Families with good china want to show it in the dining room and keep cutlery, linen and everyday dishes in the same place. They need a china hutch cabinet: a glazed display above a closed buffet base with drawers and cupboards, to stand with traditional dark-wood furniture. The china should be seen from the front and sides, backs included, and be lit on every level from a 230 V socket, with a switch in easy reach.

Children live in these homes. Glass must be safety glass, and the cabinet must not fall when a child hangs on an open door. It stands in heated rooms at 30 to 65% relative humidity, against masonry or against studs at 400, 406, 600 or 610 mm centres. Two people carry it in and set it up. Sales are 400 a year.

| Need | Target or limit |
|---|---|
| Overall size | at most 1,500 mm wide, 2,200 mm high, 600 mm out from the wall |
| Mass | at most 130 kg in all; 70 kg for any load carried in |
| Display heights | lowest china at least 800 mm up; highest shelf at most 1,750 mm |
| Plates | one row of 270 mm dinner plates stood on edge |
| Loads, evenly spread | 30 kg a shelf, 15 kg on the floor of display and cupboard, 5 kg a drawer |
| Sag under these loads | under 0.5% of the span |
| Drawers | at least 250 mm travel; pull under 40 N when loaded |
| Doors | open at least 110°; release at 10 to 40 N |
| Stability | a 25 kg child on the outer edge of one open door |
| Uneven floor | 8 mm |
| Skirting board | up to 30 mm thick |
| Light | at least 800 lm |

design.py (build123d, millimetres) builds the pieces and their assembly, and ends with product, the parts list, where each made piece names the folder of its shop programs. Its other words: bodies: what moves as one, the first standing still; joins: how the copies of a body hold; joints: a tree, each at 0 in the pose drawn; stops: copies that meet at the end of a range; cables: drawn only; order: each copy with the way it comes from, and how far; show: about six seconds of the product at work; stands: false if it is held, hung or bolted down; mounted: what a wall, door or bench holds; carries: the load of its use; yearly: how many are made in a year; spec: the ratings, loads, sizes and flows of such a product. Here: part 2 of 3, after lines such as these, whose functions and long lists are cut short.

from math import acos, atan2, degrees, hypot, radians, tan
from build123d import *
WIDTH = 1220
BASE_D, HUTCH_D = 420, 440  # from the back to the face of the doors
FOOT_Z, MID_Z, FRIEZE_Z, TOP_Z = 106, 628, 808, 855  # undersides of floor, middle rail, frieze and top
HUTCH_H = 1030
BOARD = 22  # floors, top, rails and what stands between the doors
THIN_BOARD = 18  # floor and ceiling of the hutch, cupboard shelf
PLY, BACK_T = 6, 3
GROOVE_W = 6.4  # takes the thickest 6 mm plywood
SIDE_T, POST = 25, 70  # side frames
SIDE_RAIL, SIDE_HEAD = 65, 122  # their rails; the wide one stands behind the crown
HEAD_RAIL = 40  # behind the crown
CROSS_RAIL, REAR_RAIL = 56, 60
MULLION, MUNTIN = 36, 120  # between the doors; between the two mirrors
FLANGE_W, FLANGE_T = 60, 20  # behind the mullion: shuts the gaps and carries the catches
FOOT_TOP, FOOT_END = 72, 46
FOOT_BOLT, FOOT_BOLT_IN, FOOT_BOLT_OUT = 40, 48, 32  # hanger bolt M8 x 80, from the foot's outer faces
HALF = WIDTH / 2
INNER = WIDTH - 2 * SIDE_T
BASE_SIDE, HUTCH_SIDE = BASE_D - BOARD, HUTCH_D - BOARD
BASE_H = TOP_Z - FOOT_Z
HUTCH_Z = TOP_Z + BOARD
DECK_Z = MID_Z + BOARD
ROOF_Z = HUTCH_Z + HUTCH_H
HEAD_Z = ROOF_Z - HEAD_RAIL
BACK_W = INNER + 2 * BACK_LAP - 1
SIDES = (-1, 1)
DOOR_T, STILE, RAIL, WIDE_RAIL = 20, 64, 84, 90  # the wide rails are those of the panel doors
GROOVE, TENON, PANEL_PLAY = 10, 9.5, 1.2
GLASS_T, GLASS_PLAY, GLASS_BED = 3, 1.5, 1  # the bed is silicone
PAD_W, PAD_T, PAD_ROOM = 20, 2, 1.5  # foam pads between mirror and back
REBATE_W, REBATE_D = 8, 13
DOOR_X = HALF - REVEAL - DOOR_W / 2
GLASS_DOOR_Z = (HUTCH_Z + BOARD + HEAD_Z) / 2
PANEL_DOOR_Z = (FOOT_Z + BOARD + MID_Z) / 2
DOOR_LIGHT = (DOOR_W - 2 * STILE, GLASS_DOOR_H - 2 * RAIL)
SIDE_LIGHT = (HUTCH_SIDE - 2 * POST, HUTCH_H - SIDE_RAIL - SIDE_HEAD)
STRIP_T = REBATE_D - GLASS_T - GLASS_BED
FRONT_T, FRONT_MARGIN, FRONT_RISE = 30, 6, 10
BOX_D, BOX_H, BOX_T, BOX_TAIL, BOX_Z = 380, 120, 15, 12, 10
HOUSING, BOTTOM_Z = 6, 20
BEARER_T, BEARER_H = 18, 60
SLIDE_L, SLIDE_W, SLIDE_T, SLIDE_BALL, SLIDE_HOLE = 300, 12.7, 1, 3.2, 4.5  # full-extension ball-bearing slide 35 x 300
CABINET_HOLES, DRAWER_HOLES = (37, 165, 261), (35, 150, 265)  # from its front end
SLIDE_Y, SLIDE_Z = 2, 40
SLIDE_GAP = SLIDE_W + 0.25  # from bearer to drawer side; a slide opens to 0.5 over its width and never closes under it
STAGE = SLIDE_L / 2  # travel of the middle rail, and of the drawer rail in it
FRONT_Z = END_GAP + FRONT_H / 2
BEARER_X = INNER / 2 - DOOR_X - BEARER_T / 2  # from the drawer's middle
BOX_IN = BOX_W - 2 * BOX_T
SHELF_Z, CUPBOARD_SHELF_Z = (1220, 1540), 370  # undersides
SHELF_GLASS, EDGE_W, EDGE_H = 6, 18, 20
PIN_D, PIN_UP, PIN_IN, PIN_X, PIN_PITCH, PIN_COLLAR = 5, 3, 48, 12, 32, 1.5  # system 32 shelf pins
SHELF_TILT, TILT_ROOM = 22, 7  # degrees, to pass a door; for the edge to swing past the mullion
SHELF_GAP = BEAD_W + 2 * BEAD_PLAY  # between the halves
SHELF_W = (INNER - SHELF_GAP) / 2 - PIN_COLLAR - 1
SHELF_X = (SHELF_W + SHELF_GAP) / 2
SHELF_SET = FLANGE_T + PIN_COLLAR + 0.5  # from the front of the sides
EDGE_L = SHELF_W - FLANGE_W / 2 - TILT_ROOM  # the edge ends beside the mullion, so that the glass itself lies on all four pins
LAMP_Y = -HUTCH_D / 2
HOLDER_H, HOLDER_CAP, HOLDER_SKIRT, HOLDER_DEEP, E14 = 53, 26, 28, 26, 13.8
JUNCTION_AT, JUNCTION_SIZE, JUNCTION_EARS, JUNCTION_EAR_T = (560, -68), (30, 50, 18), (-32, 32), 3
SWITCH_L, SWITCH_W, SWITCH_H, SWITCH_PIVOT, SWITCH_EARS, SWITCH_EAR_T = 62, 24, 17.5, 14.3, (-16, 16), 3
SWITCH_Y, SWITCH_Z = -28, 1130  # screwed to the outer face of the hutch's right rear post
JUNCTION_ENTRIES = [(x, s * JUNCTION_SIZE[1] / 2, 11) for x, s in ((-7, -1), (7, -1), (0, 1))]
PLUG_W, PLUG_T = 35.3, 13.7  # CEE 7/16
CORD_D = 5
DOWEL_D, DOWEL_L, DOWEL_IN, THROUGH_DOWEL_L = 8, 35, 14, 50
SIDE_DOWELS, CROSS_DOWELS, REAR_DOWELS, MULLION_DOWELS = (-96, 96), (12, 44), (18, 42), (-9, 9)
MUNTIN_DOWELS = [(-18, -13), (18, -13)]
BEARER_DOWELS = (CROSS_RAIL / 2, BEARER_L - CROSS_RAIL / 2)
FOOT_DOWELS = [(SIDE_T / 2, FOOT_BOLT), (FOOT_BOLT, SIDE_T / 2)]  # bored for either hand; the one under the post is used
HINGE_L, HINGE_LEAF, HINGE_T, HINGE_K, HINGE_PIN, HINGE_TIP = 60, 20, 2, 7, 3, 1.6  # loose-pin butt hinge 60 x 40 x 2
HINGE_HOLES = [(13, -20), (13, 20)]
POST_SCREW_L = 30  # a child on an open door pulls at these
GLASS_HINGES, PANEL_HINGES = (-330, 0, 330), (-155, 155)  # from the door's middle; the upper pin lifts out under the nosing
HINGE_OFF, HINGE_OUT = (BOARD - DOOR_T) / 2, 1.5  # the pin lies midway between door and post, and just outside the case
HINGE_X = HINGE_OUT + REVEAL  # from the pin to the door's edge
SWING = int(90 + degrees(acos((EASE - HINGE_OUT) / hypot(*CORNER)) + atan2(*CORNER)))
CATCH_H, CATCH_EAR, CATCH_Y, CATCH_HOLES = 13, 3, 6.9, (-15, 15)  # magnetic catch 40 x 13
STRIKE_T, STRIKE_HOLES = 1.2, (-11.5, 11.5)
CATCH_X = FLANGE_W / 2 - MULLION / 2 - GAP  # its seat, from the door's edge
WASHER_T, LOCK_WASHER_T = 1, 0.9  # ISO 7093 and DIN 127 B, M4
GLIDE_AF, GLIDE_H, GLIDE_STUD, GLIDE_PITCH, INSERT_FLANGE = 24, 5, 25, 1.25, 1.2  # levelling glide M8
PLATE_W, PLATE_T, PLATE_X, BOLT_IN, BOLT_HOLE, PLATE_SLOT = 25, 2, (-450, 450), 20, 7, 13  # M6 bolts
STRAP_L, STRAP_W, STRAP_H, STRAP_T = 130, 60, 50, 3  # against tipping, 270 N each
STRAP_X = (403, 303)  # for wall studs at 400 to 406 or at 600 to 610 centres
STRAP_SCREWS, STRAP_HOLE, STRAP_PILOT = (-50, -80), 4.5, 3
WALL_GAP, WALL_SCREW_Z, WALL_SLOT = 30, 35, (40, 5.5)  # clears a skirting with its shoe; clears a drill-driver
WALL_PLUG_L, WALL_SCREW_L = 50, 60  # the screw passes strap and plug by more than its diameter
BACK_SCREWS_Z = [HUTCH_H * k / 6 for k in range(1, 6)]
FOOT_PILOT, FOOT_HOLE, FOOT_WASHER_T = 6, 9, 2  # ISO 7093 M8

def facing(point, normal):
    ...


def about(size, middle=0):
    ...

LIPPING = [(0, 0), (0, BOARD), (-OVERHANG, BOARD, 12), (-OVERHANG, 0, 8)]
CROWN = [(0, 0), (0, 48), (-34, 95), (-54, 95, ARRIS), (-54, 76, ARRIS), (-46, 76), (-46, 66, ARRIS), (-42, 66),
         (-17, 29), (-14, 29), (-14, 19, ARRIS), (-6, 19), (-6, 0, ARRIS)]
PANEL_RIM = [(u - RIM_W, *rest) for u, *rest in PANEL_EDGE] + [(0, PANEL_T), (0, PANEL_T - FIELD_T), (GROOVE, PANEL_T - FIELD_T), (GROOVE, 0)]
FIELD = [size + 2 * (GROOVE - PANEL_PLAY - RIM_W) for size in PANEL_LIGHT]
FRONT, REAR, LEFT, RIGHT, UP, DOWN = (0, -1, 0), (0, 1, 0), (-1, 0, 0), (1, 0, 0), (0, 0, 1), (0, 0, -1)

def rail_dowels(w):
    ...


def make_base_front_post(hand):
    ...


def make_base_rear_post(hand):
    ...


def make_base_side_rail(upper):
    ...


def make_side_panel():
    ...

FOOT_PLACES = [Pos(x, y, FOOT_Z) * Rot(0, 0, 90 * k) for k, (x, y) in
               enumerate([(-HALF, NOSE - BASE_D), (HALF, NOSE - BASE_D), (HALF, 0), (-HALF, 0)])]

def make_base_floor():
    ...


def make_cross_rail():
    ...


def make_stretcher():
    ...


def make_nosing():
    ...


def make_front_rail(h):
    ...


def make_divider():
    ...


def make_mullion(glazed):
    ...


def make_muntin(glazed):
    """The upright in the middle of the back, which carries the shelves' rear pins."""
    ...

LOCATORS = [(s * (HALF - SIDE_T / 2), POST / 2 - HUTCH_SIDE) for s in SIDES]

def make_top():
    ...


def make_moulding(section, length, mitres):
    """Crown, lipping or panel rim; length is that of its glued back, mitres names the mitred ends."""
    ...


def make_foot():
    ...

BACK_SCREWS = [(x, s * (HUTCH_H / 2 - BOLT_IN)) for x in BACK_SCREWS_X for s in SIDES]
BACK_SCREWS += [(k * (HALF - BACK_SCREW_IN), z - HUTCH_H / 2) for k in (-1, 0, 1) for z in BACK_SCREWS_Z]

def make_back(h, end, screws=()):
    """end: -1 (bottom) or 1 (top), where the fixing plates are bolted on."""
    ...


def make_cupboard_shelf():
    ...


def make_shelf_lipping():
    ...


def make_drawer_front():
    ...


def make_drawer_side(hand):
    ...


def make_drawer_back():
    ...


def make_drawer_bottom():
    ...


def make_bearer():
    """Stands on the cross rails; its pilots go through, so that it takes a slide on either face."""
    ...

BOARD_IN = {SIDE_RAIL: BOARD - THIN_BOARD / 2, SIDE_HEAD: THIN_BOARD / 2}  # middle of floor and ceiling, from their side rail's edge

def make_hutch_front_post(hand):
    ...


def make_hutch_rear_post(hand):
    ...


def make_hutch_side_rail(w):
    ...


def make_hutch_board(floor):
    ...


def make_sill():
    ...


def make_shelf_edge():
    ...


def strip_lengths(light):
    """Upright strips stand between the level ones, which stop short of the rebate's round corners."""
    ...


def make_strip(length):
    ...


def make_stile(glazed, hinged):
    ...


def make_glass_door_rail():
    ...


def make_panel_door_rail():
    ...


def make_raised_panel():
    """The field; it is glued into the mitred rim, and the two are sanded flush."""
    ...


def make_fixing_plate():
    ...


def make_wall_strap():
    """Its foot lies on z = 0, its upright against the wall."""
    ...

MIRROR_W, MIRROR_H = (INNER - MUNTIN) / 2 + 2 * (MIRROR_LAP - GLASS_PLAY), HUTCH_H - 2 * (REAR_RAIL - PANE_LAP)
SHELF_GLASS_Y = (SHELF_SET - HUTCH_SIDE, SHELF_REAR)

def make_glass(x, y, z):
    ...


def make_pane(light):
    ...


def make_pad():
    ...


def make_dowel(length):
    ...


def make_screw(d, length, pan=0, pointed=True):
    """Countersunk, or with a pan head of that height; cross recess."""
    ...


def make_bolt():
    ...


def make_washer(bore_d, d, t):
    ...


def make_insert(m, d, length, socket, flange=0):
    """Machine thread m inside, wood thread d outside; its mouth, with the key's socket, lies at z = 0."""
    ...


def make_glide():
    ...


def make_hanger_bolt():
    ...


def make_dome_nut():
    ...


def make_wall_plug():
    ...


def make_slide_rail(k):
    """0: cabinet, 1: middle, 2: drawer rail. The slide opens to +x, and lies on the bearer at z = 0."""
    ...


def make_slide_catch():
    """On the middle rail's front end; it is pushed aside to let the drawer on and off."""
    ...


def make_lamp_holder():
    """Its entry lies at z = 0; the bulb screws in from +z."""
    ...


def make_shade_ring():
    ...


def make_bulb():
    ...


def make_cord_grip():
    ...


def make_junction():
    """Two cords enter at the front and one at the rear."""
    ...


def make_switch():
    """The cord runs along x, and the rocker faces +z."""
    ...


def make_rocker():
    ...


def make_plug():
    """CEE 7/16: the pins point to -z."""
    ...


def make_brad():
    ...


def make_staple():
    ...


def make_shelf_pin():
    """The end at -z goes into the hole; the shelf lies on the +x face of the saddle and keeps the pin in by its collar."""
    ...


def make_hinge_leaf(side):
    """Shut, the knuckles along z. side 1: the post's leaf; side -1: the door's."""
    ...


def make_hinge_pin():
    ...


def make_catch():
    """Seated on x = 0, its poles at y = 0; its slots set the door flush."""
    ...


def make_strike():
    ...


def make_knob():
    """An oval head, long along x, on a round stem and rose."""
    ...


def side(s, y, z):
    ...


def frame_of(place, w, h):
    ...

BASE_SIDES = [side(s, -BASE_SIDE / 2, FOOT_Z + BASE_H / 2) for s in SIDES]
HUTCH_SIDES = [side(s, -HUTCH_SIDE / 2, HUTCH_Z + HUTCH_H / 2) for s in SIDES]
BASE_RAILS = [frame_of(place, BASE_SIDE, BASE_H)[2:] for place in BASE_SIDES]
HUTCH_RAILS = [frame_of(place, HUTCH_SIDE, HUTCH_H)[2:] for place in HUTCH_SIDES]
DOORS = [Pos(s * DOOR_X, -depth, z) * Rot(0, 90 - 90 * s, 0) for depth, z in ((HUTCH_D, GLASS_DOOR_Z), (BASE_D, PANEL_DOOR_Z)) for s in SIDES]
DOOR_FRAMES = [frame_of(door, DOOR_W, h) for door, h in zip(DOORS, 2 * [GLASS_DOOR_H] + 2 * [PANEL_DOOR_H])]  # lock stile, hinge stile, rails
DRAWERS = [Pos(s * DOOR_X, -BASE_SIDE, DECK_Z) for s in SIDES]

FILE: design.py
LIGHTS = [(door * Pos(0, DOOR_T - REBATE_D + GLASS_T, 0), DOOR_LIGHT) for door in DOORS[:2]]
LIGHTS += [(place * Pos(0, SIDE_T - REBATE_D + GLASS_T, (SIDE_RAIL - SIDE_HEAD) / 2), SIDE_LIGHT) for place in HUTCH_SIDES]

STRIPS = [frame_of(place, *light) for place, light in LIGHTS]
CROSS_RAILS = [Pos(0, y, MID_Z) for y in (-BASE_SIDE, -BACK_T - CROSS_RAIL)]
STRETCHERS = [Pos(0, -BACK_T, z) * Rot(0, angle, 0) for z, angle in ((TOP_Z, 180), (HUTCH_Z, 0), (ROOF_Z, 180))]
BEARERS = [drawer * Pos(s * BEARER_X, 0, 0) for drawer in DRAWERS for s in SIDES]
PANELS = [door * Pos(0, (DOOR_T + GROOVE_W) / 2, 0) for door in DOORS[2:]]
RIMS = [[edge * Plane((0, 0, 0), DOWN, FRONT).location for edge in frame_of(panel, *FIELD)] for panel in PANELS]
MIRRORS = [Pos(s * (INNER + MUNTIN) / 4, -BACK_T - PAD_ROOM, HUTCH_Z + REAR_RAIL - REBATE_W) for s in SIDES]
CUPBOARD_SHELVES, GLASS_SHELVES = [[Pos(s * SHELF_X, 0, z) for z in heights for s in SIDES] for heights in ([CUPBOARD_SHELF_Z], SHELF_Z)]
HOLDERS = [Pos(s * DOOR_X, LAMP_Y, ROOF_Z + HOLDER_CAP) * Rot(180, 0, 0) for s in SIDES]
JUNCTION = Pos(*JUNCTION_AT, ROOF_Z)
SWITCH = Pos(HALF, SWITCH_Y, SWITCH_Z) * Rot(0, 90, 0)
ROCKER = SWITCH * Pos(0, 0, SWITCH_PIVOT)
PLUG = Plane((350, -20, PLUG_T / 2), REAR, RIGHT).location
CATCHES = [frame[0] * Pos(CATCH_X, DOOR_T + STRIKE_T, 0) for frame in DOOR_FRAMES]
STRIKES = [catch * Pos(CATCH_H / 2, 0, 0) for catch in CATCHES]
PLATES = [Pos(x, 0, TOP_Z + BOARD / 2) * Rot(0, 90, 0) * Rot(-90, 0, 0) for x in PLATE_X]
STRAPS = [Pos(s * STRAP_X[0], 0, ROOF_Z) for s in SIDES]
WALL_PLUGS = [strap * facing((0, WALL_GAP, WALL_SCREW_Z), FRONT) for strap in STRAPS]
FOOT_BOLTS = [foot * Pos(FOOT_BOLT, FOOT_BOLT, 0) for foot in FOOT_PLACES]
GLIDES = [foot * Pos(FOOT_END / 2, FOOT_END / 2, GLIDE_H - FOOT_Z) for foot in FOOT_PLACES]
DOOR_NAMES = ["left glass door", "right glass door", "left panel door", "right panel door"]
DRAWER_NAMES = ["left drawer", "right drawer"]
MIDDLE_RAILS = [f"middle rail {n}" for n in (1, 2, 3, 4)]
HANDS = ["left", "right"]
SINK = 0.25  # a screw head over the countersink of a hinge or strike
HINGE_AXIS = Pos(-HINGE_X, DOOR_T + HINGE_OFF, 0)  # in a hinge stile

# Small parts, a row a copy: (stage of assembly, place)
HINGES = [(name, frame[1] * HINGE_AXIS * Pos(0, 0, z))
          for name, frame, heights in zip(DOOR_NAMES, DOOR_FRAMES, 2 * [GLASS_HINGES] + 2 * [PANEL_HINGES]) for z in heights]
HINGE_PINS = [(name, Pos(hinge.position)) for name, hinge in HINGES]
HINGE_SCREWS, POST_SCREWS = [[(name, hinge * facing((u, s * (HINGE_K / 2 - HINGE_T - SINK), v), (0, -s, 0)))
                              for name, hinge in HINGES for u, v in HINGE_HOLES] for s in SIDES]  # in the doors, in the posts
STRIKE_SCREWS = [(name, strike * facing((0, SINK, z), REAR)) for name, strike in zip(DOOR_NAMES, STRIKES) for z in STRIKE_HOLES]
CATCH_SCREWS = [(name, catch * facing((CATCH_EAR, CATCH_Y, z), RIGHT)) for name, catch in zip(DOOR_NAMES, CATCHES) for z in CATCH_HOLES]
KNOBS = [(name, frame[0] * Pos(STILE / 2, 0, 0) * Rot(90, 0, 90)) for name, frame in zip(DOOR_NAMES, DOOR_FRAMES)]
KNOBS += [(name, drawer * Pos(0, -FRONT_T, FRONT_Z) * Rot(90, 0, 0)) for name, drawer in zip(DRAWER_NAMES, DRAWERS)]
WASHERS = [(name, knob * facing((0, 0, -t), DOWN)) for (name, knob), t in zip(KNOBS, 4 * [DOOR_T] + 2 * [FRONT_T])]
LOCK_WASHERS = [(name, washer * Pos(0, 0, WASHER_T)) for name, washer in WASHERS]
KNOB_SCREWS = [(name, washer * Pos(0, 0, LOCK_WASHER_T)) for name, washer in LOCK_WASHERS]
DOOR_KNOB_SCREWS, DRAWER_KNOB_SCREWS = KNOB_SCREWS[:4], KNOB_SCREWS[4:]
STRAP_FIXINGS = [("straps", strap * Pos(0, y, STRAP_T)) for strap in STRAPS for y in STRAP_SCREWS]
SLIDES = [(name, drawer * Plane((s * (BEARER_X - BEARER_T / 2), SLIDE_Y, SLIDE_Z), FRONT, (-s, 0, 0)).location)
          for name, drawer in zip(DRAWER_NAMES, DRAWERS) for s in SIDES]
SLIDE_SCREWS = [(f"bearer {n}", slide * Pos(-u, 0, SLIDE_T)) for n, (_, slide) in enumerate(SLIDES, 1) for u in CABINET_HOLES]
SLIDE_SCREWS += [(name, slide * facing((-u, 0, SLIDE_GAP - SLIDE_T), DOWN)) for name, slide in SLIDES for u in DRAWER_HOLES]

BACK_FIXINGS = [("back", facing((x, 0, HUTCH_Z + HUTCH_H / 2 + z), REAR)) for x, z in BACK_SCREWS]

JUNCTION_SCREWS = [("junction", JUNCTION * Pos(0, y, JUNCTION_EAR_T)) for y in JUNCTION_EARS]
SWITCH_SCREWS = [("switch", SWITCH * Pos(0, y, SWITCH_EAR_T)) for y in SWITCH_EARS]
PADS = [(hand, mirror_place * Pos(s * (MIRROR_W - PAD_W) / 2, 0, z + REBATE_W - REAR_RAIL))
        for hand, mirror_place in zip(HANDS, MIRRORS) for s in SIDES for z in BACK_SCREWS_Z[::2]]
BRADS = [(name, strip * facing((0, STRIP_T / 2, k * (light[n < 2] / 2 - 60)), RIGHT))
         for name, strips, (_, light) in zip(DOOR_NAMES[:2] + HANDS, STRIPS, LIGHTS)
         for n, strip in enumerate(strips) for k in ((-1, 0, 1) if n < 2 else (-1, 1))]
PINS = []  # for each half shelf, two in the posts, one in the muntin and one in the mullion
for level, depth, z in (("cupboard", BASE_SIDE, CUPBOARD_SHELF_Z), ("lower", HUTCH_SIDE, SHELF_Z[0]), ("upper", HUTCH_SIDE, SHELF_Z[1])):
    for s, hand in zip(SIDES, HANDS):
        seats = [((s * INNER / 2, y, z), (-s, 0, 0)) for y in (PIN_IN - depth, -PIN_IN)]
        seats += [((s * PIN_X, -BACK_T - BOARD, z), FRONT), ((s * PIN_X, FLANGE_T - depth, z), REAR)]
        PINS += [(f"{level} {hand}", Pos(0, 0, -PIN_UP) * Plane(at, UP, way).location) for at, way in seats]
INSERTS = [(name, rail * facing((x, 0, BOLT_IN), REAR)) for name, rail in zip(("base", "hutch"), STRETCHERS) for x in PLATE_X]
BOLTS = [("plates", insert * Pos(0, 0, BACK_T + PLATE_T)) for _, insert in INSERTS]
STAPLES = [("base", Pos(x, 0, z) * Rot(-90, 0, 0)) for x in range(-500, 501, 200) for z in (FOOT_Z + BOARD / 2, MID_Z + BOARD / 2, TOP_Z - BOLT_IN)]
STAPLES += [("base", Pos(s * (BACK_W / 2 - 8), 0, FOOT_Z + BASE_H * k / 6) * Rot(-90, 0, 90)) for s in SIDES for k in range(1, 6)]

# Dowels: (stage, the two copies that it joins, place); z points from the face into the end or edge
DOWELS = []


def dowels(stage, face, end, place, points, way):
    DOWELS.extend((stage, face, end, place * facing(p, way)) for p in points)


for n, (s, hand) in enumerate(zip(SIDES, HANDS), 1):
    lower, upper = BASE_RAILS[n - 1]
    dowels(f"base {hand}", f"Base bottom side rail-{n}", "Base floor-1", lower, [(BOARD / 2, SIDE_T, z) for z in SIDE_DOWELS], REAR)
    dowels("top", "Top-1", f"Base top side rail-{n}", upper, [(0, SIDE_T / 2, z) for z in SIDE_DOWELS], RIGHT)
    for k, (end, rail) in enumerate(zip(("front", "rear"), CROSS_RAILS), 1):
        dowels(f"base {hand}", f"Base {end} post {hand}-1", f"Cross rail-{k}", rail, [(s * INNER / 2, y, BOARD / 2) for y in CROSS_DOWELS], (-s, 0, 0))
    for k, (case, rail) in enumerate(zip(("Base", "Hutch", "Hutch"), STRETCHERS), 1):
        t = s if k == 2 else -s
        dowels(f"{case.lower()} {hand}", f"{case} rear post {hand}-1", f"Stretcher-{k}", rail, [(t * INNER / 2, -BOARD / 2, z) for z in REAR_DOWELS], (-t, 0, 0))
    for case, rail, y, z in (("Base", "Frieze-1", BASE_SIDE, (FRIEZE_Z + TOP_Z) / 2), ("Hutch", "Head rail-1", HUTCH_SIDE, HEAD_Z + HEAD_RAIL / 2)):
        dowels(f"{case.lower()} front", rail, f"{case} front post {hand}-1", Pos(), [(s * (HALF - SIDE_T / 2), -y, z)], REAR)
    for rail, place, w, board, turn in zip((f"Hutch bottom side rail-{n}", f"Hutch top side rail-{n}"), HUTCH_RAILS[n - 1], (SIDE_RAIL, SIDE_HEAD),
                                              ("Hutch floor-1", "Ceiling-1"), (s, -s)):
        dowels(f"hutch {hand}", rail, board, place, [(BOARD_IN[w], SIDE_T, z) for z in SIDE_DOWELS], REAR)
        for end, e in (("front", turn), ("rear", -turn)):
            dowels(f"{hand} {end} post", f"Hutch {end} post {hand}-1", rail, place, [(x, SIDE_T / 2, e * SIDE_LIGHT[0] / 2) for x in rail_dowels(w)], (0, 0, -e))
    for k, turn in enumerate((1, -1)):
        for stile, e in (("lock", turn), ("hinge", -turn)):
            dowels(f"{hand} {stile} stile", f"Glass door {stile} stile-{n}", f"Glass door rail-{2 * n - 1 + k}", DOOR_FRAMES[n - 1][2 + k],
                   [(x, DOOR_T / 2, e * DOOR_LIGHT[0] / 2) for x in rail_dowels(RAIL)], (0, 0, -e))
for face, end, depth, z, way in (("Nosing-1", "Base mullion-1", BASE_D, FOOT_Z + BOARD, UP), ("Frieze-1", "Divider-1", BASE_D, FRIEZE_Z, DOWN),
                                 ("Sill-1", "Hutch mullion-1", HUTCH_D, HUTCH_Z + BOARD, UP), ("Head rail-1", "Hutch mullion-1", HUTCH_D, HEAD_Z, DOWN)):
    dowels(face, face, end, Pos(0, BOARD / 2 - depth, z), [(x, 0, 0) for x in MULLION_DOWELS], way)
for face, end, z, way in (("Base floor-1", "Base muntin-1", FOOT_Z + BOARD, UP), ("Cross rail-2", "Base muntin-1", MID_Z, DOWN),
                          ("Stretcher-2", "Hutch muntin-1", HUTCH_Z + REAR_RAIL, UP), ("Stretcher-3", "Hutch muntin-1", ROOF_Z - REAR_RAIL, DOWN)):
    dowels(face, face, end, Pos(0, -BACK_T, z), [(x, y, 0) for x, y in MUNTIN_DOWELS], way)
CORNERS = ["front left", "front right", "rear right", "rear left"]
for n, (foot, corner) in enumerate(zip(FOOT_PLACES, CORNERS)):
    dowels("feet", f"Foot-{n + 1}", f"Base {corner.replace(' ', ' post ')}-1", foot, [(*FOOT_DOWELS[n % 2], 0)], UP)
for n, bearer in enumerate(BEARERS, 1):
    for k, y in enumerate(BEARER_DOWELS, 1):
        dowels("bearers", f"Cross rail-{k}", f"Bearer-{n}", bearer, [(0, y, 0)], UP)


def spread(part, rows):
    return [row[-1] * part for row in rows]


if __name__ == "__main__":
    nosing, stretcher, cross_rail, foot, bearer = make_nosing(), make_stretcher(), make_cross_rail(), make_foot(), make_bearer()
    glass_rail, panel_rail, shelf_edge = make_glass_door_rail(), make_panel_door_rail(), make_shelf_edge()
    door_strips, side_strips = ([make_strip(length) for length in strip_lengths(light)] for light in (DOOR_LIGHT, SIDE_LIGHT))
    assembly = Compound(children=[
        side(-1, -BASE_SIDE, FOOT_Z) * make_base_front_post(-1),  # Base front post left-1
        side(1, -BASE_SIDE, FOOT_Z) * make_base_front_post(1),  # Base front post right-1
        side(-1, 0, FOOT_Z) * make_base_rear_post(1),  # Base rear post left-1
        side(1, 0, FOOT_Z) * make_base_rear_post(-1),  # Base rear post right-1
        *[lower * make_base_side_rail(False) for lower, _ in BASE_RAILS],  # Base bottom side rail
        *[upper * make_base_side_rail(True) for _, upper in BASE_RAILS],  # Base top side rail
        *[place * Pos(0, (SIDE_T - GROOVE_W + PLY) / 2, 0) * make_side_panel() for place in BASE_SIDES],  # Side panel
        Pos(0, 0, FOOT_Z) * make_base_floor(),  # Base floor-1
        *[place * cross_rail for place in CROSS_RAILS],  # Cross rail
        *[place * stretcher for place in STRETCHERS],  # Stretcher
        *[Pos(0, -BASE_D, z) * nosing for z in (FOOT_Z, MID_Z)],  # Nosing
        Pos(0, -BASE_D, PANEL_DOOR_Z) * make_mullion(False),  # Base mullion-1
        Pos(0, -BACK_T, FOOT_Z + BOARD) * make_muntin(False),  # Base muntin-1
        Pos(0, -BASE_D, DECK_Z) * make_divider(),  # Divider-1
        Pos(0, -BASE_D, FRIEZE_Z) * make_front_rail(TOP_Z - FRIEZE_Z),  # Frieze-1
        Pos(0, 0, TOP_Z) * make_top(),  # Top-1
        Pos(0, -BASE_D, TOP_Z) * make_moulding(LIPPING, WIDTH, SIDES),  # Front lipping-1
        side(-1, -BASE_D / 2, TOP_Z) * make_moulding(LIPPING, BASE_D, [1]),  # Left lipping-1
        side(1, -BASE_D / 2, TOP_Z) * make_moulding(LIPPING, BASE_D, [-1]),  # Right lipping-1
        *[place * foot for place in FOOT_PLACES],  # Foot
        Pos(0, 0, FOOT_Z + BASE_H / 2) * make_back(BASE_H, 1),  # Base back-1
        *[place * make_cupboard_shelf() for place in CUPBOARD_SHELVES],  # Cupboard shelf
        *[place * Pos(0, SHELF_SET - BASE_SIDE, 0) * make_shelf_lipping() for place in CUPBOARD_SHELVES],  # Shelf lipping
        *[place * bearer for place in BEARERS],  # Bearer
        *[place * Pos(0, 0, FRONT_Z) * make_drawer_front() for place in DRAWERS],  # Drawer front
        *[place * Pos(-BOX_IN / 2, 0, 0) * make_drawer_side(-1) for place in DRAWERS],  # Drawer side left
        *[place * Pos(BOX_IN / 2, 0, 0) * make_drawer_side(1) for place in DRAWERS],  # Drawer side right
        *[place * Pos(0, BOX_D, 0) * make_drawer_back() for place in DRAWERS],  # Drawer back
        *[place * Pos(0, 0, BOTTOM_Z) * make_drawer_bottom() for place in DRAWERS],  # Drawer bottom
        side(-1, -HUTCH_SIDE, HUTCH_Z) * make_hutch_front_post(-1),  # Hutch front post left-1
        side(1, -HUTCH_SIDE, HUTCH_Z) * make_hutch_front_post(1),  # Hutch front post right-1
        side(-1, 0, HUTCH_Z) * make_hutch_rear_post(1),  # Hutch rear post left-1
        side(1, 0, HUTCH_Z) * make_hutch_rear_post(-1),  # Hutch rear post right-1
        *[lower * make_hutch_side_rail(SIDE_RAIL) for lower, _ in HUTCH_RAILS],  # Hutch bottom side rail
        *[upper * make_hutch_side_rail(SIDE_HEAD) for _, upper in HUTCH_RAILS],  # Hutch top side rail
        Pos(0, 0, HUTCH_Z + BOARD) * make_hutch_board(True),  # Hutch floor-1
        Pos(0, 0, ROOF_Z) * make_hutch_board(False),  # Ceiling-1
        Pos(0, -HUTCH_D, HUTCH_Z) * make_sill(),  # Sill-1
        Pos(0, -HUTCH_D, GLASS_DOOR_Z) * make_mullion(True),  # Hutch mullion-1
        Pos(0, -BACK_T, HUTCH_Z + REAR_RAIL) * make_muntin(True),  # Hutch muntin-1
        Pos(0, -HUTCH_D, HEAD_Z) * make_front_rail(HEAD_RAIL),  # Head rail-1
        Pos(0, -HUTCH_D, HEAD_Z) * make_moulding(CROWN, WIDTH, SIDES),  # Front crown-1
        side(-1, -HUTCH_D / 2, HEAD_Z) * make_moulding(CROWN, HUTCH_D, [1]),  # Left crown-1
        side(1, -HUTCH_D / 2, HEAD_Z) * make_moulding(CROWN, HUTCH_D, [-1]),  # Right crown-1
        Pos(0, 0, HUTCH_Z + HUTCH_H / 2) * make_back(HUTCH_H, -1, BACK_SCREWS),  # Hutch back-1
        *[Pos(s * (SHELF_X + (SHELF_W - EDGE_L) / 2), SHELF_GLASS_Y[0] + GROOVE - EDGE_W, z) * shelf_edge for z in SHELF_Z for s in SIDES],  # Shelf edge
        *[place * make_fixing_plate() for place in PLATES],  # Fixing plate
        *[place * make_wall_strap() for place in STRAPS],  # Wall strap
        *[frame[0] * make_stile(True, False) for frame in DOOR_FRAMES[:2]],  # Glass door lock stile
        *[frame[1] * make_stile(True, True) for frame in DOOR_FRAMES[:2]],  # Glass door hinge stile
        *[place * glass_rail for frame in DOOR_FRAMES[:2] for place in frame[2:]],  # Glass door rail
        *[frame[0] * make_stile(False, False) for frame in DOOR_FRAMES[2:]],  # Panel door lock stile
        *[frame[1] * make_stile(False, True) for frame in DOOR_FRAMES[2:]],  # Panel door hinge stile
        *[place * panel_rail for frame in DOOR_FRAMES[2:] for place in frame[2:]],  # Panel door rail
        *[place * make_raised_panel() for place in PANELS],  # Raised panel
        *[place * make_moulding(PANEL_RIM, FIELD[1], SIDES) for rims in RIMS for place in rims[:2]],  # Short panel rim
        *[place * make_moulding(PANEL_RIM, FIELD[0], SIDES) for rims in RIMS for place in rims[2:]],  # Long panel rim
        *[place * door_strips[0] for strips in STRIPS[:2] for place in strips[:2]],  # Long door strip
        *[place * door_strips[1] for strips in STRIPS[:2] for place in strips[2:]],  # Short door strip
        *[place * side_strips[0] for strips in STRIPS[2:] for place in strips[:2]],  # Long side strip
        *[place * side_strips[1] for strips in STRIPS[2:] for place in strips[2:]],  # Short side strip
        *[place * make_pane(light) for place, light in LIGHTS[:2]],  # Door pane
        *[place * make_pane(light) for place, light in LIGHTS[2:]],  # Side pane
        *[place * make_glass(about(SHELF_W), SHELF_GLASS_Y, (0, SHELF_GLASS)) for place in GLASS_SHELVES],  # Glass shelf
        *[place * make_glass(about(MIRROR_W), (-GLASS_T, 0), (0, MIRROR_H)) for place in MIRRORS],  # Mirror
        *spread(make_pad(), PADS),  # Mirror pad
        *[Pos(x, y, HUTCH_Z) * make_dowel(DOWEL_L) for x, y in LOCATORS],  # Locating dowel
        *spread(make_dowel(DOWEL_L), DOWELS),  # Dowel
        *[Pos(x, BOARD / 2 - BASE_D, MID_Z) * make_dowel(THROUGH_DOWEL_L) for x in MULLION_DOWELS],  # Through dowel
        *spread(make_hinge_leaf(1), HINGES),  # Hinge post leaf
        *spread(make_hinge_leaf(-1), HINGES),  # Hinge door leaf
        *spread(make_hinge_pin(), HINGE_PINS),  # Hinge pin
        *spread(make_screw(3.5, 16), HINGE_SCREWS),  # Hinge screw
        *spread(make_screw(3.5, POST_SCREW_L), POST_SCREWS),  # Hinge post screw
        *[place * make_catch() for place in CATCHES],  # Magnetic catch
        *[place * make_strike() for place in STRIKES],  # Strike
        *spread(make_screw(2.9, 16, pan=2.4), CATCH_SCREWS),  # Catch screw
        *spread(make_screw(3, 12), STRIKE_SCREWS),  # Strike screw
        *spread(make_slide_rail(0), SLIDES),  # Slide cabinet rail
        *spread(make_slide_rail(1), SLIDES),  # Slide middle rail
        *spread(make_slide_rail(2), SLIDES),  # Slide drawer rail
        *spread(make_slide_catch(), SLIDES),  # Slide catch
        *spread(make_screw(3.5, 13, pan=1.8), SLIDE_SCREWS),  # Slide screw
        *spread(make_knob(), KNOBS),  # Knob

        *spread(make_washer(4.3, 12, WASHER_T), WASHERS),  # Knob washer
        *spread(make_washer(4.1, 7.6, LOCK_WASHER_T), LOCK_WASHERS),  # Lock washer

        *spread(make_screw(4, 30, pan=3.1, pointed=False), DOOR_KNOB_SCREWS),  # Door knob screw
        *spread(make_screw(4, 40, pan=3.1, pointed=False), DRAWER_KNOB_SCREWS),  # Drawer knob screw
        *spread(make_shelf_pin(), PINS),  # Shelf pin
        *spread(make_brad(), BRADS),  # Brad
        *spread(make_staple(), STAPLES),  # Staple
        *spread(make_screw(2.9, 16, pan=2.4), BACK_FIXINGS),  # Back screw
        *spread(make_screw(4.2, 16, pan=3.5), STRAP_FIXINGS),  # Strap screw
        *[place * Pos(0, 0, STRAP_T) * make_screw(4.8, WALL_SCREW_L, pan=4) for place in WALL_PLUGS],  # Wall screw
        *[place * make_wall_plug() for place in WALL_PLUGS],  # Wall plug
        *spread(make_insert(6, 12, 13, 4), INSERTS),  # Plate insert
        *spread(make_bolt(), BOLTS),  # Plate bolt
        *[place * Rot(180, 0, 0) * make_insert(8, 13, 15, 5, flange=16) for place in GLIDES],  # Glide insert
        *[place * make_glide() for place in GLIDES],  # Glide
        *[place * make_hanger_bolt() for place in FOOT_BOLTS],  # Hanger bolt
        *[place * Pos(0, 0, BOARD) * make_washer(8.4, 24, FOOT_WASHER_T) for place in FOOT_BOLTS],  # Foot washer
        *[place * Pos(0, 0, BOARD + FOOT_WASHER_T) * make_dome_nut() for place in FOOT_BOLTS],  # Foot nut
        *[place * make_lamp_holder() for place in HOLDERS],  # Lamp holder
        *[place * Pos(0, 0, HOLDER_CAP + THIN_BOARD) * make_shade_ring() for place in HOLDERS],  # Holder ring
        *[place * Pos(0, 0, HOLDER_H - HOLDER_DEEP) * make_bulb() for place in HOLDERS],  # Bulb
        *[place * Rot(180, 0, 0) * make_cord_grip() for place in HOLDERS],  # Cord grip
        JUNCTION * make_junction(),  # Junction box-1
        *spread(make_screw(2.9, 16, pan=2.4), JUNCTION_SCREWS),  # Junction screw
        SWITCH * make_switch(),  # Cord switch-1
        ROCKER * make_rocker(),  # Switch rocker-1
        *spread(make_screw(2.9, 16, pan=2.4), SWITCH_SCREWS),  # Switch screw
        PLUG * make_plug(),  # Mains plug-1
    ])


def named(piece, *numbers):
    return [f"{piece}-{n}" for n in numbers]


def staged(piece, rows, stage):
    return [f"{piece}-{n}" for n, row in enumerate(rows, 1) if row[0] == stage]


def put(copies, way=UP, travel=60):
    return [{"put": [copies] if isinstance(copies, str) else copies, "from": way, "travel": travel}]


def drive(piece, rows, stage):
    """Sets the small parts of a stage, each along its own axis."""
    ways = {}
    for n, (name, place) in enumerate(rows, 1):
        if name == stage:
            ways.setdefault(tuple(round(c) for c in place.z_axis.direction), []).append(f"{piece}-{n}")
    return [step for way, copies in ways.items() for step in put(copies, way)]


def dowel_on(stage, copies, way):
    return put(staged("Dowel", DOWELS, stage), way) + put(copies, way)


def group(name, steps):
    return [{"group": name, "steps": steps}]


def members(steps):
    """The copies that these steps put, those of their groups too."""
    groups = {f"@{step['group']}": step["steps"] for step in order if "group" in step}
    return [copy for step in steps for name in step["put"] for copy in (members(groups[name]) if name in groups else [name])]


def glaze(kind, n, stage, way):
    steps = put(f"{kind} pane-{n}", way)
    for length in ("Short", "Long"):
        steps += put(named(f"{length} {kind.lower()} strip", 2 * n - 1, 2 * n), way)
    return steps + drive("Brad", BRADS, stage)


def fit_knob(k, kind, screws):
    return put(f"Knob-{k}", FRONT) + put(f"Knob washer-{k}", REAR) + put(f"Lock washer-{k}", REAR) + drive(f"{kind} knob screw", screws, KNOBS[k - 1][0])


def glue(piece, *others):
    return [[piece, other, "glue"] for other in others]


order, bodies, joints, stops = [], {"case": []}, [], []
joins = [join for n, (_, face, end, _) in enumerate(DOWELS, 1) for join in glue(f"Dowel-{n}", face, end)]
joins += [[*pair, "glue"] for pair in dict.fromkeys(row[1:3] for row in DOWELS)]
for n, (s, hand) in enumerate(zip(SIDES, HANDS), 1):
    outward, pair = (s, 0, 0), (2 * n - 1, 2 * n)
    posts, rails = [f"Base {end} post {hand}-1" for end in ("front", "rear")], [f"Base {end} side rail-{n}" for end in ("bottom", "top")]
    order += group(f"base {hand}", put(posts[1]) + put(rails, FRONT) + put(f"Side panel-{n}", FRONT) + put(posts[0], FRONT))
    joins += glue(rails[0], *posts) + glue(rails[1], *posts) + glue(f"Side panel-{n}", *posts, *rails) + glue(posts[0], *named("Nosing", 1, 2))
    order += group(f"hutch {hand}", put(f"Hutch rear post {hand}-1")
                   + dowel_on(f"{hand} rear post", [f"Hutch {end} side rail-{n}" for end in ("bottom", "top")], FRONT)
                   + dowel_on(f"{hand} front post", f"Hutch front post {hand}-1", FRONT))
    joins += glue(f"{hand.title()} crown-1", f"Hutch top side rail-{n}", f"Hutch front post {hand}-1", f"Hutch rear post {hand}-1")
    joins += glue(f"{hand.title()} lipping-1", "Top-1") + glue("Sill-1", f"Hutch front post {hand}-1") + glue(f"Locating dowel-{n}", "Top-1") + glue(f"Bearer-{3 * n - 2}", *posts)

    # The panes are bedded in clear silicone; the bead is not drawn, and the strips lie so much below flush
    joins += glue(f"Side pane-{n}", f"Hutch front post {hand}-1", f"Hutch rear post {hand}-1")
    joins += glue(f"Door pane-{n}", f"Glass door lock stile-{n}", f"Glass door hinge stile-{n}")
    order += group(f"mirror {n}", put(f"Mirror-{n}") + put(staged("Mirror pad", PADS, hand), REAR))
    joins += [join for pad in staged("Mirror pad", PADS, hand) for join in glue(pad, f"Mirror-{n}", "Hutch back-1")]

    rims = named("Short panel rim", *pair), named("Long panel rim", *pair)
    order += group(f"panel {n}", put(f"Raised panel-{n}") + put(rims[0], REAR) + put(rims[1], REAR))
    joins += glue(f"Raised panel-{n}", *rims[0], *rims[1])
    joins += [[*two, "glue"] for two in zip(rims[0] + rims[1], [f"Panel door lock stile-{n}", f"Panel door hinge stile-{n}", *named("Panel door rail", *pair)])]

    glass_door = (put(f"Glass door lock stile-{n}") + dowel_on(f"{hand} lock stile", named("Glass door rail", *pair), outward)
                  + dowel_on(f"{hand} hinge stile", f"Glass door hinge stile-{n}", outward) + glaze("Door", n, DOOR_NAMES[n - 1], REAR))
    panel_door = (put(f"Panel door lock stile-{n}") + put(named("Panel door rail", *pair), outward) + put(f"@panel {n}", outward)
                  + put(f"Panel door hinge stile-{n}", outward))
    joins += [join for rail in named("Panel door rail", *pair) for join in glue(rail, f"Panel door lock stile-{n}", f"Panel door hinge stile-{n}")]
    for k, steps, kind, case in ((n, glass_door, "Glass", "Hutch"), (n + 2, panel_door, "Panel", "Base")):
        name = DOOR_NAMES[k - 1]
        steps += (fit_knob(k, "Door", DOOR_KNOB_SCREWS) + put(f"Strike-{k}", REAR) + drive("Strike screw", STRIKE_SCREWS, name)
                  + put(staged("Hinge door leaf", HINGES, name), REAR) + drive("Hinge screw", HINGE_SCREWS, name))
        order += group(name, steps)
        bodies[name] = members(steps)
        # The catch holds a door only when it is shut; open, it stays where it is left because its pins stand upright
        joints += [{"name": name, "type": "hinge", "on": "case", "moves": name, "at": tuple((DOOR_FRAMES[k - 1][1] * HINGE_AXIS).position),
                    "axis": [0, 0, s], "range": [0, SWING], "holds_by": [f"Magnetic catch-{k}", f"Strike-{k}"]}]
        stops += [{"joint": name, "at": 0, "between": [f"Strike-{k}", f"Magnetic catch-{k}"]},
                  {"joint": name, "at": SWING, "between": [f"{kind} door hinge stile-{n}", f"{case} front post {hand}-1"]}]

    name, box = DRAWER_NAMES[n - 1], [f"Drawer side {h}-{n}" for h in HANDS]
    steps = (put(f"Drawer front-{n}") + put(box, DOWN) + put(f"Drawer back-{n}", UP) + put(f"Drawer bottom-{n}", REAR) + fit_knob(n + 4, "Drawer", DRAWER_KNOB_SCREWS)
             + put(f"Slide drawer rail-{pair[0]}", LEFT) + put(f"Slide drawer rail-{pair[1]}", RIGHT) + drive("Slide screw", SLIDE_SCREWS, name))
    order += group(name, steps)
    bodies[name] = members(steps)
    joins += glue(f"Drawer front-{n}", *box) + glue(f"Drawer back-{n}", *box) + glue(f"Drawer bottom-{n}", *box, f"Drawer front-{n}", f"Drawer back-{n}")
    # A drawer comes out in two stages: with the middle rails of its slides, and then in them
    first, second = MIDDLE_RAILS[2 * n - 2:2 * n]
    for on, moves, more in (("case", first, {}), ("case", second, {"after": {first: STAGE}}), (first, name, {})):
        joints += [{"name": moves, "type": "slide", "on": on, "moves": moves, "at": tuple((DRAWERS[n - 1] * Pos(0, SLIDE_Y, SLIDE_Z)).position),
                    "axis": FRONT, "range": [0, STAGE], **more}]
    stops += [{"joint": name, "at": STAGE, "between": [f"Slide drawer rail-{pair[0]}", f"Slide catch-{pair[0]}"]}]

for n, (corner, place) in enumerate(zip(CORNERS, GLIDES), 1):
    order += group(f"foot {n}", put(f"Foot-{n}") + put(f"Hanger bolt-{n}") + put(f"Glide insert-{n}", DOWN))
    joins += glue(f"Foot-{n}", "Base floor-1")
    name = f"{corner} glide"
    bodies[name] = [f"Glide-{n}"]
    joints += [{"name": name, "type": "screw", "on": "case", "moves": name, "at": tuple(place.position), "axis": DOWN, "pitch": GLIDE_PITCH,
                "range": [0, 360 * GLIDE_STUD / GLIDE_PITCH], "comes_out": True}]  # the first 10 mm, with the insert full, level the cabinet

for n, (name, way) in enumerate(zip(MIDDLE_RAILS, 2 * [RIGHT, LEFT]), 1):
    bodies[name] = [f"Slide middle rail-{n}", f"Slide catch-{n}"]
    order += group(f"bearer {n}", put(f"Bearer-{n}") + put([f"Slide cabinet rail-{n}", *bodies[name]], way) + drive("Slide screw", SLIDE_SCREWS, f"bearer {n}"))
    stops += [{"joint": name, "at": STAGE, "between": [f"Slide middle rail-{n}", f"Slide cabinet rail-{n}"]}]

bodies["rocker"] = ["Switch rocker-1"]
joints += [{"name": "rocker", "type": "hinge", "on": "case", "moves": "rocker", "at": tuple(ROCKER.position), "axis": REAR, "range": [0, 16],
            "holds_by": ["Cord switch-1", "Switch rocker-1"]}]

SHELVES = {f"cupboard {hand}": (f"Cupboard shelf-{n}", f"Shelf lipping-{n}") for n, hand in enumerate(HANDS, 1)}
SHELVES |= {f"{('lower', 'upper')[n // 2]} {HANDS[n % 2]}": (f"Glass shelf-{n + 1}", f"Shelf edge-{n + 1}") for n in range(4)}
for stage, (shelf, edge) in SHELVES.items():
    order += group(f"shelf {stage}", put(shelf) + put(edge, FRONT))
    joins += glue(shelf, edge) + [[shelf, pin, "rests"] for pin in staged("Shelf pin", PINS, stage)]
for pin in named("Through dowel", 1, 2):
    joins += glue(pin, "Base mullion-1", "Nosing-2", "Divider-1")
joins += (glue("Nosing-1", "Base floor-1") + glue("Nosing-2", "Cross rail-1", "Base mullion-1", "Divider-1") + glue("Top-1", "Front lipping-1", "Frieze-1", "Stretcher-1")
          + glue("Hutch floor-1", "Sill-1", "Stretcher-2") + glue("Ceiling-1", "Head rail-1", "Stretcher-3") + glue("Front crown-1", "Head rail-1"))


def hang(k):
    """The catch goes on the mullion and the leaves on the post; the door is offered up, and the pins are dropped in."""
    name = DOOR_NAMES[k - 1]
    return (put(f"Magnetic catch-{k}", (SIDES[(k - 1) % 2], 0, 0)) + drive("Catch screw", CATCH_SCREWS, name)
            + put(staged("Hinge post leaf", HINGES, name), FRONT) + drive("Hinge post screw", POST_SCREWS, name) + put(f"@{name}", FRONT)
            + drive("Hinge pin", HINGE_PINS, name))


def shelve(level, top):
    """Each half comes in aslant through its door's opening, and its outer end is let down on the pins."""
    steps, out = [], [0, -HUTCH_D, 0]
    for s, hand in zip(SIDES, HANDS):
        steps += [{"put": [f"Shelf pin-{n}"], "path": [tuple(pin.z_axis.direction * 20), [s * DOOR_X - pin.position.X, 0, 0], out]}
                  for n, (stage, pin) in enumerate(PINS, 1) if stage == f"{level} {hand}"]
        steps += [{"put": [f"@shelf {level} {hand}"], "turn": {"at": [s * SHELF_GAP / 2, 0, top], "axis": [0, -s, 0], "angle": SHELF_TILT},
                   "path": [[s * FLANGE_W / 2, 0, 0], out]}]
    return steps


order += group("base front", put("Nosing-1") + dowel_on("Nosing-1", "Base mullion-1", UP) + put(named("Through dowel", 1, 2)) + put("Nosing-2") + put("Divider-1")
               + dowel_on("Frieze-1", "Frieze-1", UP))
order += group("top", put("Top-1") + put("Front lipping-1", FRONT) + put("Left lipping-1", LEFT) + put("Right lipping-1", RIGHT))
order += group("hutch front", put("Sill-1") + dowel_on("Sill-1", "Hutch mullion-1", UP) + dowel_on("Head rail-1", "Head rail-1", UP))
order += group("base middle", put("Base floor-1") + dowel_on("Base floor-1", "Base muntin-1", UP) + dowel_on("Cross rail-2", "Cross rail-2", UP))
order += group("hutch rear", put("Stretcher-2") + dowel_on("Stretcher-2", "Hutch muntin-1", UP) + dowel_on("Stretcher-3", "Stretcher-3", UP))
order += (put("@base left") + dowel_on("base left", "@base middle", RIGHT) + put(["Cross rail-1", "Stretcher-1"], RIGHT) + dowel_on("base right", "@base right", RIGHT)
          + dowel_on("base front", "@base front", FRONT) + put(staged("Dowel", DOWELS, "feet"), DOWN) + [step for n in (1, 2, 3, 4) for step in put(f"@foot {n}", DOWN)]
          + put(named("Foot washer", 1, 2, 3, 4)) + put(named("Foot nut", 1, 2, 3, 4)) + put(named("Glide", 1, 2, 3, 4), DOWN)
          + put(staged("Dowel", DOWELS, "bearers")) + [step for n in (1, 2, 3, 4) for step in put(f"@bearer {n}")]
          + dowel_on("top", "@top", UP) + put(named("Locating dowel", 1, 2))
          + drive("Plate insert", INSERTS, "base") + put("Base back-1", REAR) + drive("Staple", STAPLES, "base")
          + shelve("cupboard", CUPBOARD_SHELF_Z + THIN_BOARD) + hang(3) + hang(4))
order += [{"put": [f"@{name}"], "from": FRONT, "travel": BASE_D, "aside": dict.fromkeys(named("Slide catch", 2 * n - 1, 2 * n), [0, 0, 5])}
          for n, name in enumerate(DRAWER_NAMES, 1)]
order += group("hutch", put("@hutch left") + dowel_on("hutch left", ["Hutch floor-1", "Ceiling-1"], RIGHT) + put("@hutch rear", RIGHT)
               + dowel_on("hutch right", "@hutch right", RIGHT) + dowel_on("hutch front", "@hutch front", FRONT)
               + put("Front crown-1", FRONT) + put("Left crown-1", LEFT) + put("Right crown-1", RIGHT) + glaze("Side", 1, "left", RIGHT) + glaze("Side", 2, "right", LEFT)
               + drive("Plate insert", INSERTS, "hutch") + put("@mirror 1", REAR) + put("@mirror 2", REAR) + put("Hutch back-1", REAR) + drive("Back screw", BACK_FIXINGS, "back")
               + put(named("Lamp holder", 1, 2)) + put(named("Holder ring", 1, 2), DOWN) + put(named("Cord grip", 1, 2))
               + put("Junction box-1") + drive("Junction screw", JUNCTION_SCREWS, "junction")
               + put(["Cord switch-1", "Switch rocker-1"], RIGHT) + drive("Switch screw", SWITCH_SCREWS, "switch"))
# On site: the hutch is set on, bolted and tied to the wall before its shelves and doors go in
order += (put("@hutch") + put(named("Fixing plate", 1, 2), REAR) + drive("Plate bolt", BOLTS, "plates") + put("Mains plug-1", REAR)
          + put(named("Wall strap", 1, 2)) + drive("Strap screw", STRAP_FIXINGS, "straps") + put(named("Wall plug", 1, 2), REAR) + put(named("Wall screw", 1, 2), FRONT, WALL_SCREW_L + 10)
          + shelve("lower", SHELF_Z[0] + SHELF_GLASS) + shelve("upper", SHELF_Z[1] + SHELF_GLASS) + put(named("Bulb", 1, 2), DOWN) + hang(1) + hang(2))


def cord(*points):
    return {"d": CORD_D, "finish": "black plastic", "through": [[body, tuple(at), way] for body, at, way in points]}


# Plug, switch, junction box, and from there both holders in parallel
*LEADS, SUPPLY = [(JUNCTION * Pos(entry)).position for entry in JUNCTION_ENTRIES]
CORD_X = HALF + SWITCH_H / 2  # the cord comes round the post from behind, above and below the switch
cables = [cord(("case", holder.position - (0, 0, 9), UP), ("case", holder.position + (0, 0, 16), UP), ("case", holder.position + (25, 0, 30), RIGHT),
               ("case", (holder.position.X + 110, y, lead.Z), RIGHT), ("case", (lead.X - 70, y, lead.Z), RIGHT), ("case", lead - (0, 15, 0), REAR), ("case", lead + (0, 8, 0), REAR))
          for holder, lead, y in zip(HOLDERS, LEADS, (LAMP_Y + 50, LAMP_Y))]
cables += [cord(("case", SUPPLY - (0, 8, 0), REAR), ("case", (SUPPLY.X, -BACK_T, SUPPLY.Z), REAR), ("case", (SUPPLY.X, WALL_GAP / 2, ROOF_Z - 10), DOWN),
                ("case", (CORD_X, WALL_GAP / 2, SWITCH_Z + 150), DOWN), *[("case", (CORD_X, SWITCH_Y, SWITCH_Z + SWITCH_L / 2 + z), DOWN) for z in (5, -8)]),
           cord(*[("case", (CORD_X, SWITCH_Y, SWITCH_Z - SWITCH_L / 2 + z), DOWN) for z in (8, -5)], ("case", (CORD_X, WALL_GAP / 2, SWITCH_Z - 150), DOWN),
                ("case", (SUPPLY.X, WALL_GAP / 2, FOOT_Z), DOWN), ("case", (PLUG * Pos(0, 0, 90)).position, LEFT), ("case", (PLUG * Pos(0, 0, 50)).position, LEFT))]

STAIN = "rosewood"

MADE = {
    ("cherry", STAIN): ["Base front post left", "Base front post right", "Base rear post left", "Base rear post right", "Base bottom side rail", "Base top side rail",
                        "Nosing", "Base mullion", "Divider", "Frieze", "Front lipping", "Left lipping", "Right lipping", "Foot", "Drawer front", "Stretcher",
                        "Hutch front post left", "Hutch front post right", "Hutch rear post left", "Hutch rear post right", "Hutch bottom side rail",
                        "Hutch top side rail", "Sill", "Hutch mullion", "Head rail", "Front crown", "Left crown", "Right crown", "Shelf edge",
                        "Glass door lock stile", "Glass door hinge stile", "Glass door rail", "Panel door lock stile", "Panel door hinge stile", "Panel door rail",
                        "Long door strip", "Short door strip", "Long side strip", "Short side strip",
                        "Base muntin", "Hutch muntin", "Shelf lipping", "Long panel rim", "Short panel rim"],
    ("plywood", STAIN): ["Side panel", "Base floor", "Top", "Base back", "Cupboard shelf", "Hutch floor", "Ceiling", "Hutch back"],
    ("MDF", STAIN): ["Raised panel"],
    ("maple", "maple"): ["Cross rail", "Bearer", "Drawer side left", "Drawer side right", "Drawer back"],
    ("plywood", "maple"): ["Drawer bottom"],
    ("mild steel S235", "zinc steel"): ["Fixing plate", "Wall strap"],
}


def bought(name, material, finish, **more):
    return {"bought": name, "material": material, "finish": finish, **more}


def thread(male, d, pitch, low, high):
    return [{"male": male, "d": d, "pitch": pitch, "from": [0, 0, low], "to": [0, 0, high]}]


HINGE = "cabinet butt hinge with loose pin, 60 x 40 x 2, blackened mild steel"
CATCH = "magnetic door catch 40 x 13, brown, with strike plate, holds 2 kg"
SLIDE = "side-mounted ball-bearing slide for drawers, 35 x 12.7 x 300, full extension, with end stops and release catch, 25 kg a pair"
CORD_SWITCH = "surface-mounted rocker switch for a lamp cord, 62 x 24, with two screw ears and two cord clamps, single-pole, 2 A 250 V"
product = {
    "name": "China hutch cabinet",
    "yearly": 400,
    "pieces": {
        **{name: {"folder": name.lower().replace(" ", "_"), "material": material, "finish": finish} for (material, finish), names in MADE.items() for name in names},
        "Door pane": bought("toughened glass 3 mm, cut to size", "glass", "clear"),
        "Side pane": bought("toughened glass 3 mm, cut to size", "glass", "clear"),
        "Glass shelf": bought("toughened glass 6 mm, cut to size, edges polished", "glass", "clear"),
        "Mirror": bought("silvered mirror glass 3 mm, safety-backed, cut to size", "glass", "chrome"),
        "Mirror pad": bought("double-sided foam mirror pad 20 x 20 x 2", "foam", "black foam"),
        "Locating dowel": bought("beech dowel pin 8 x 35", "beech", "beech"),
        "Dowel": bought("beech dowel pin 8 x 35", "beech", "beech"),
        "Through dowel": bought("beech dowel pin 8 x 50", "beech", "beech"),
        "Hinge post leaf": bought(HINGE, "zinc steel", "blackened steel", grams=25.4),
        "Hinge door leaf": bought(HINGE, "zinc steel", "blackened steel", grams=20),
        "Hinge pin": bought(HINGE, "zinc steel", "blackened steel", grams=3.7),
        "Magnetic catch": bought(CATCH, "ferrite magnet between mild steel poles", "brown plastic", grams=10.7),
        "Strike": bought(CATCH, "mild steel", "zinc steel", grams=3.2),
        "Knob": bought("oval cabinet knob 50 x 30, M4, die-cast zinc, dark bronze", "zinc", "#2a2422 paint", threads=thread(False, 4, 0.7, 0, 12)),
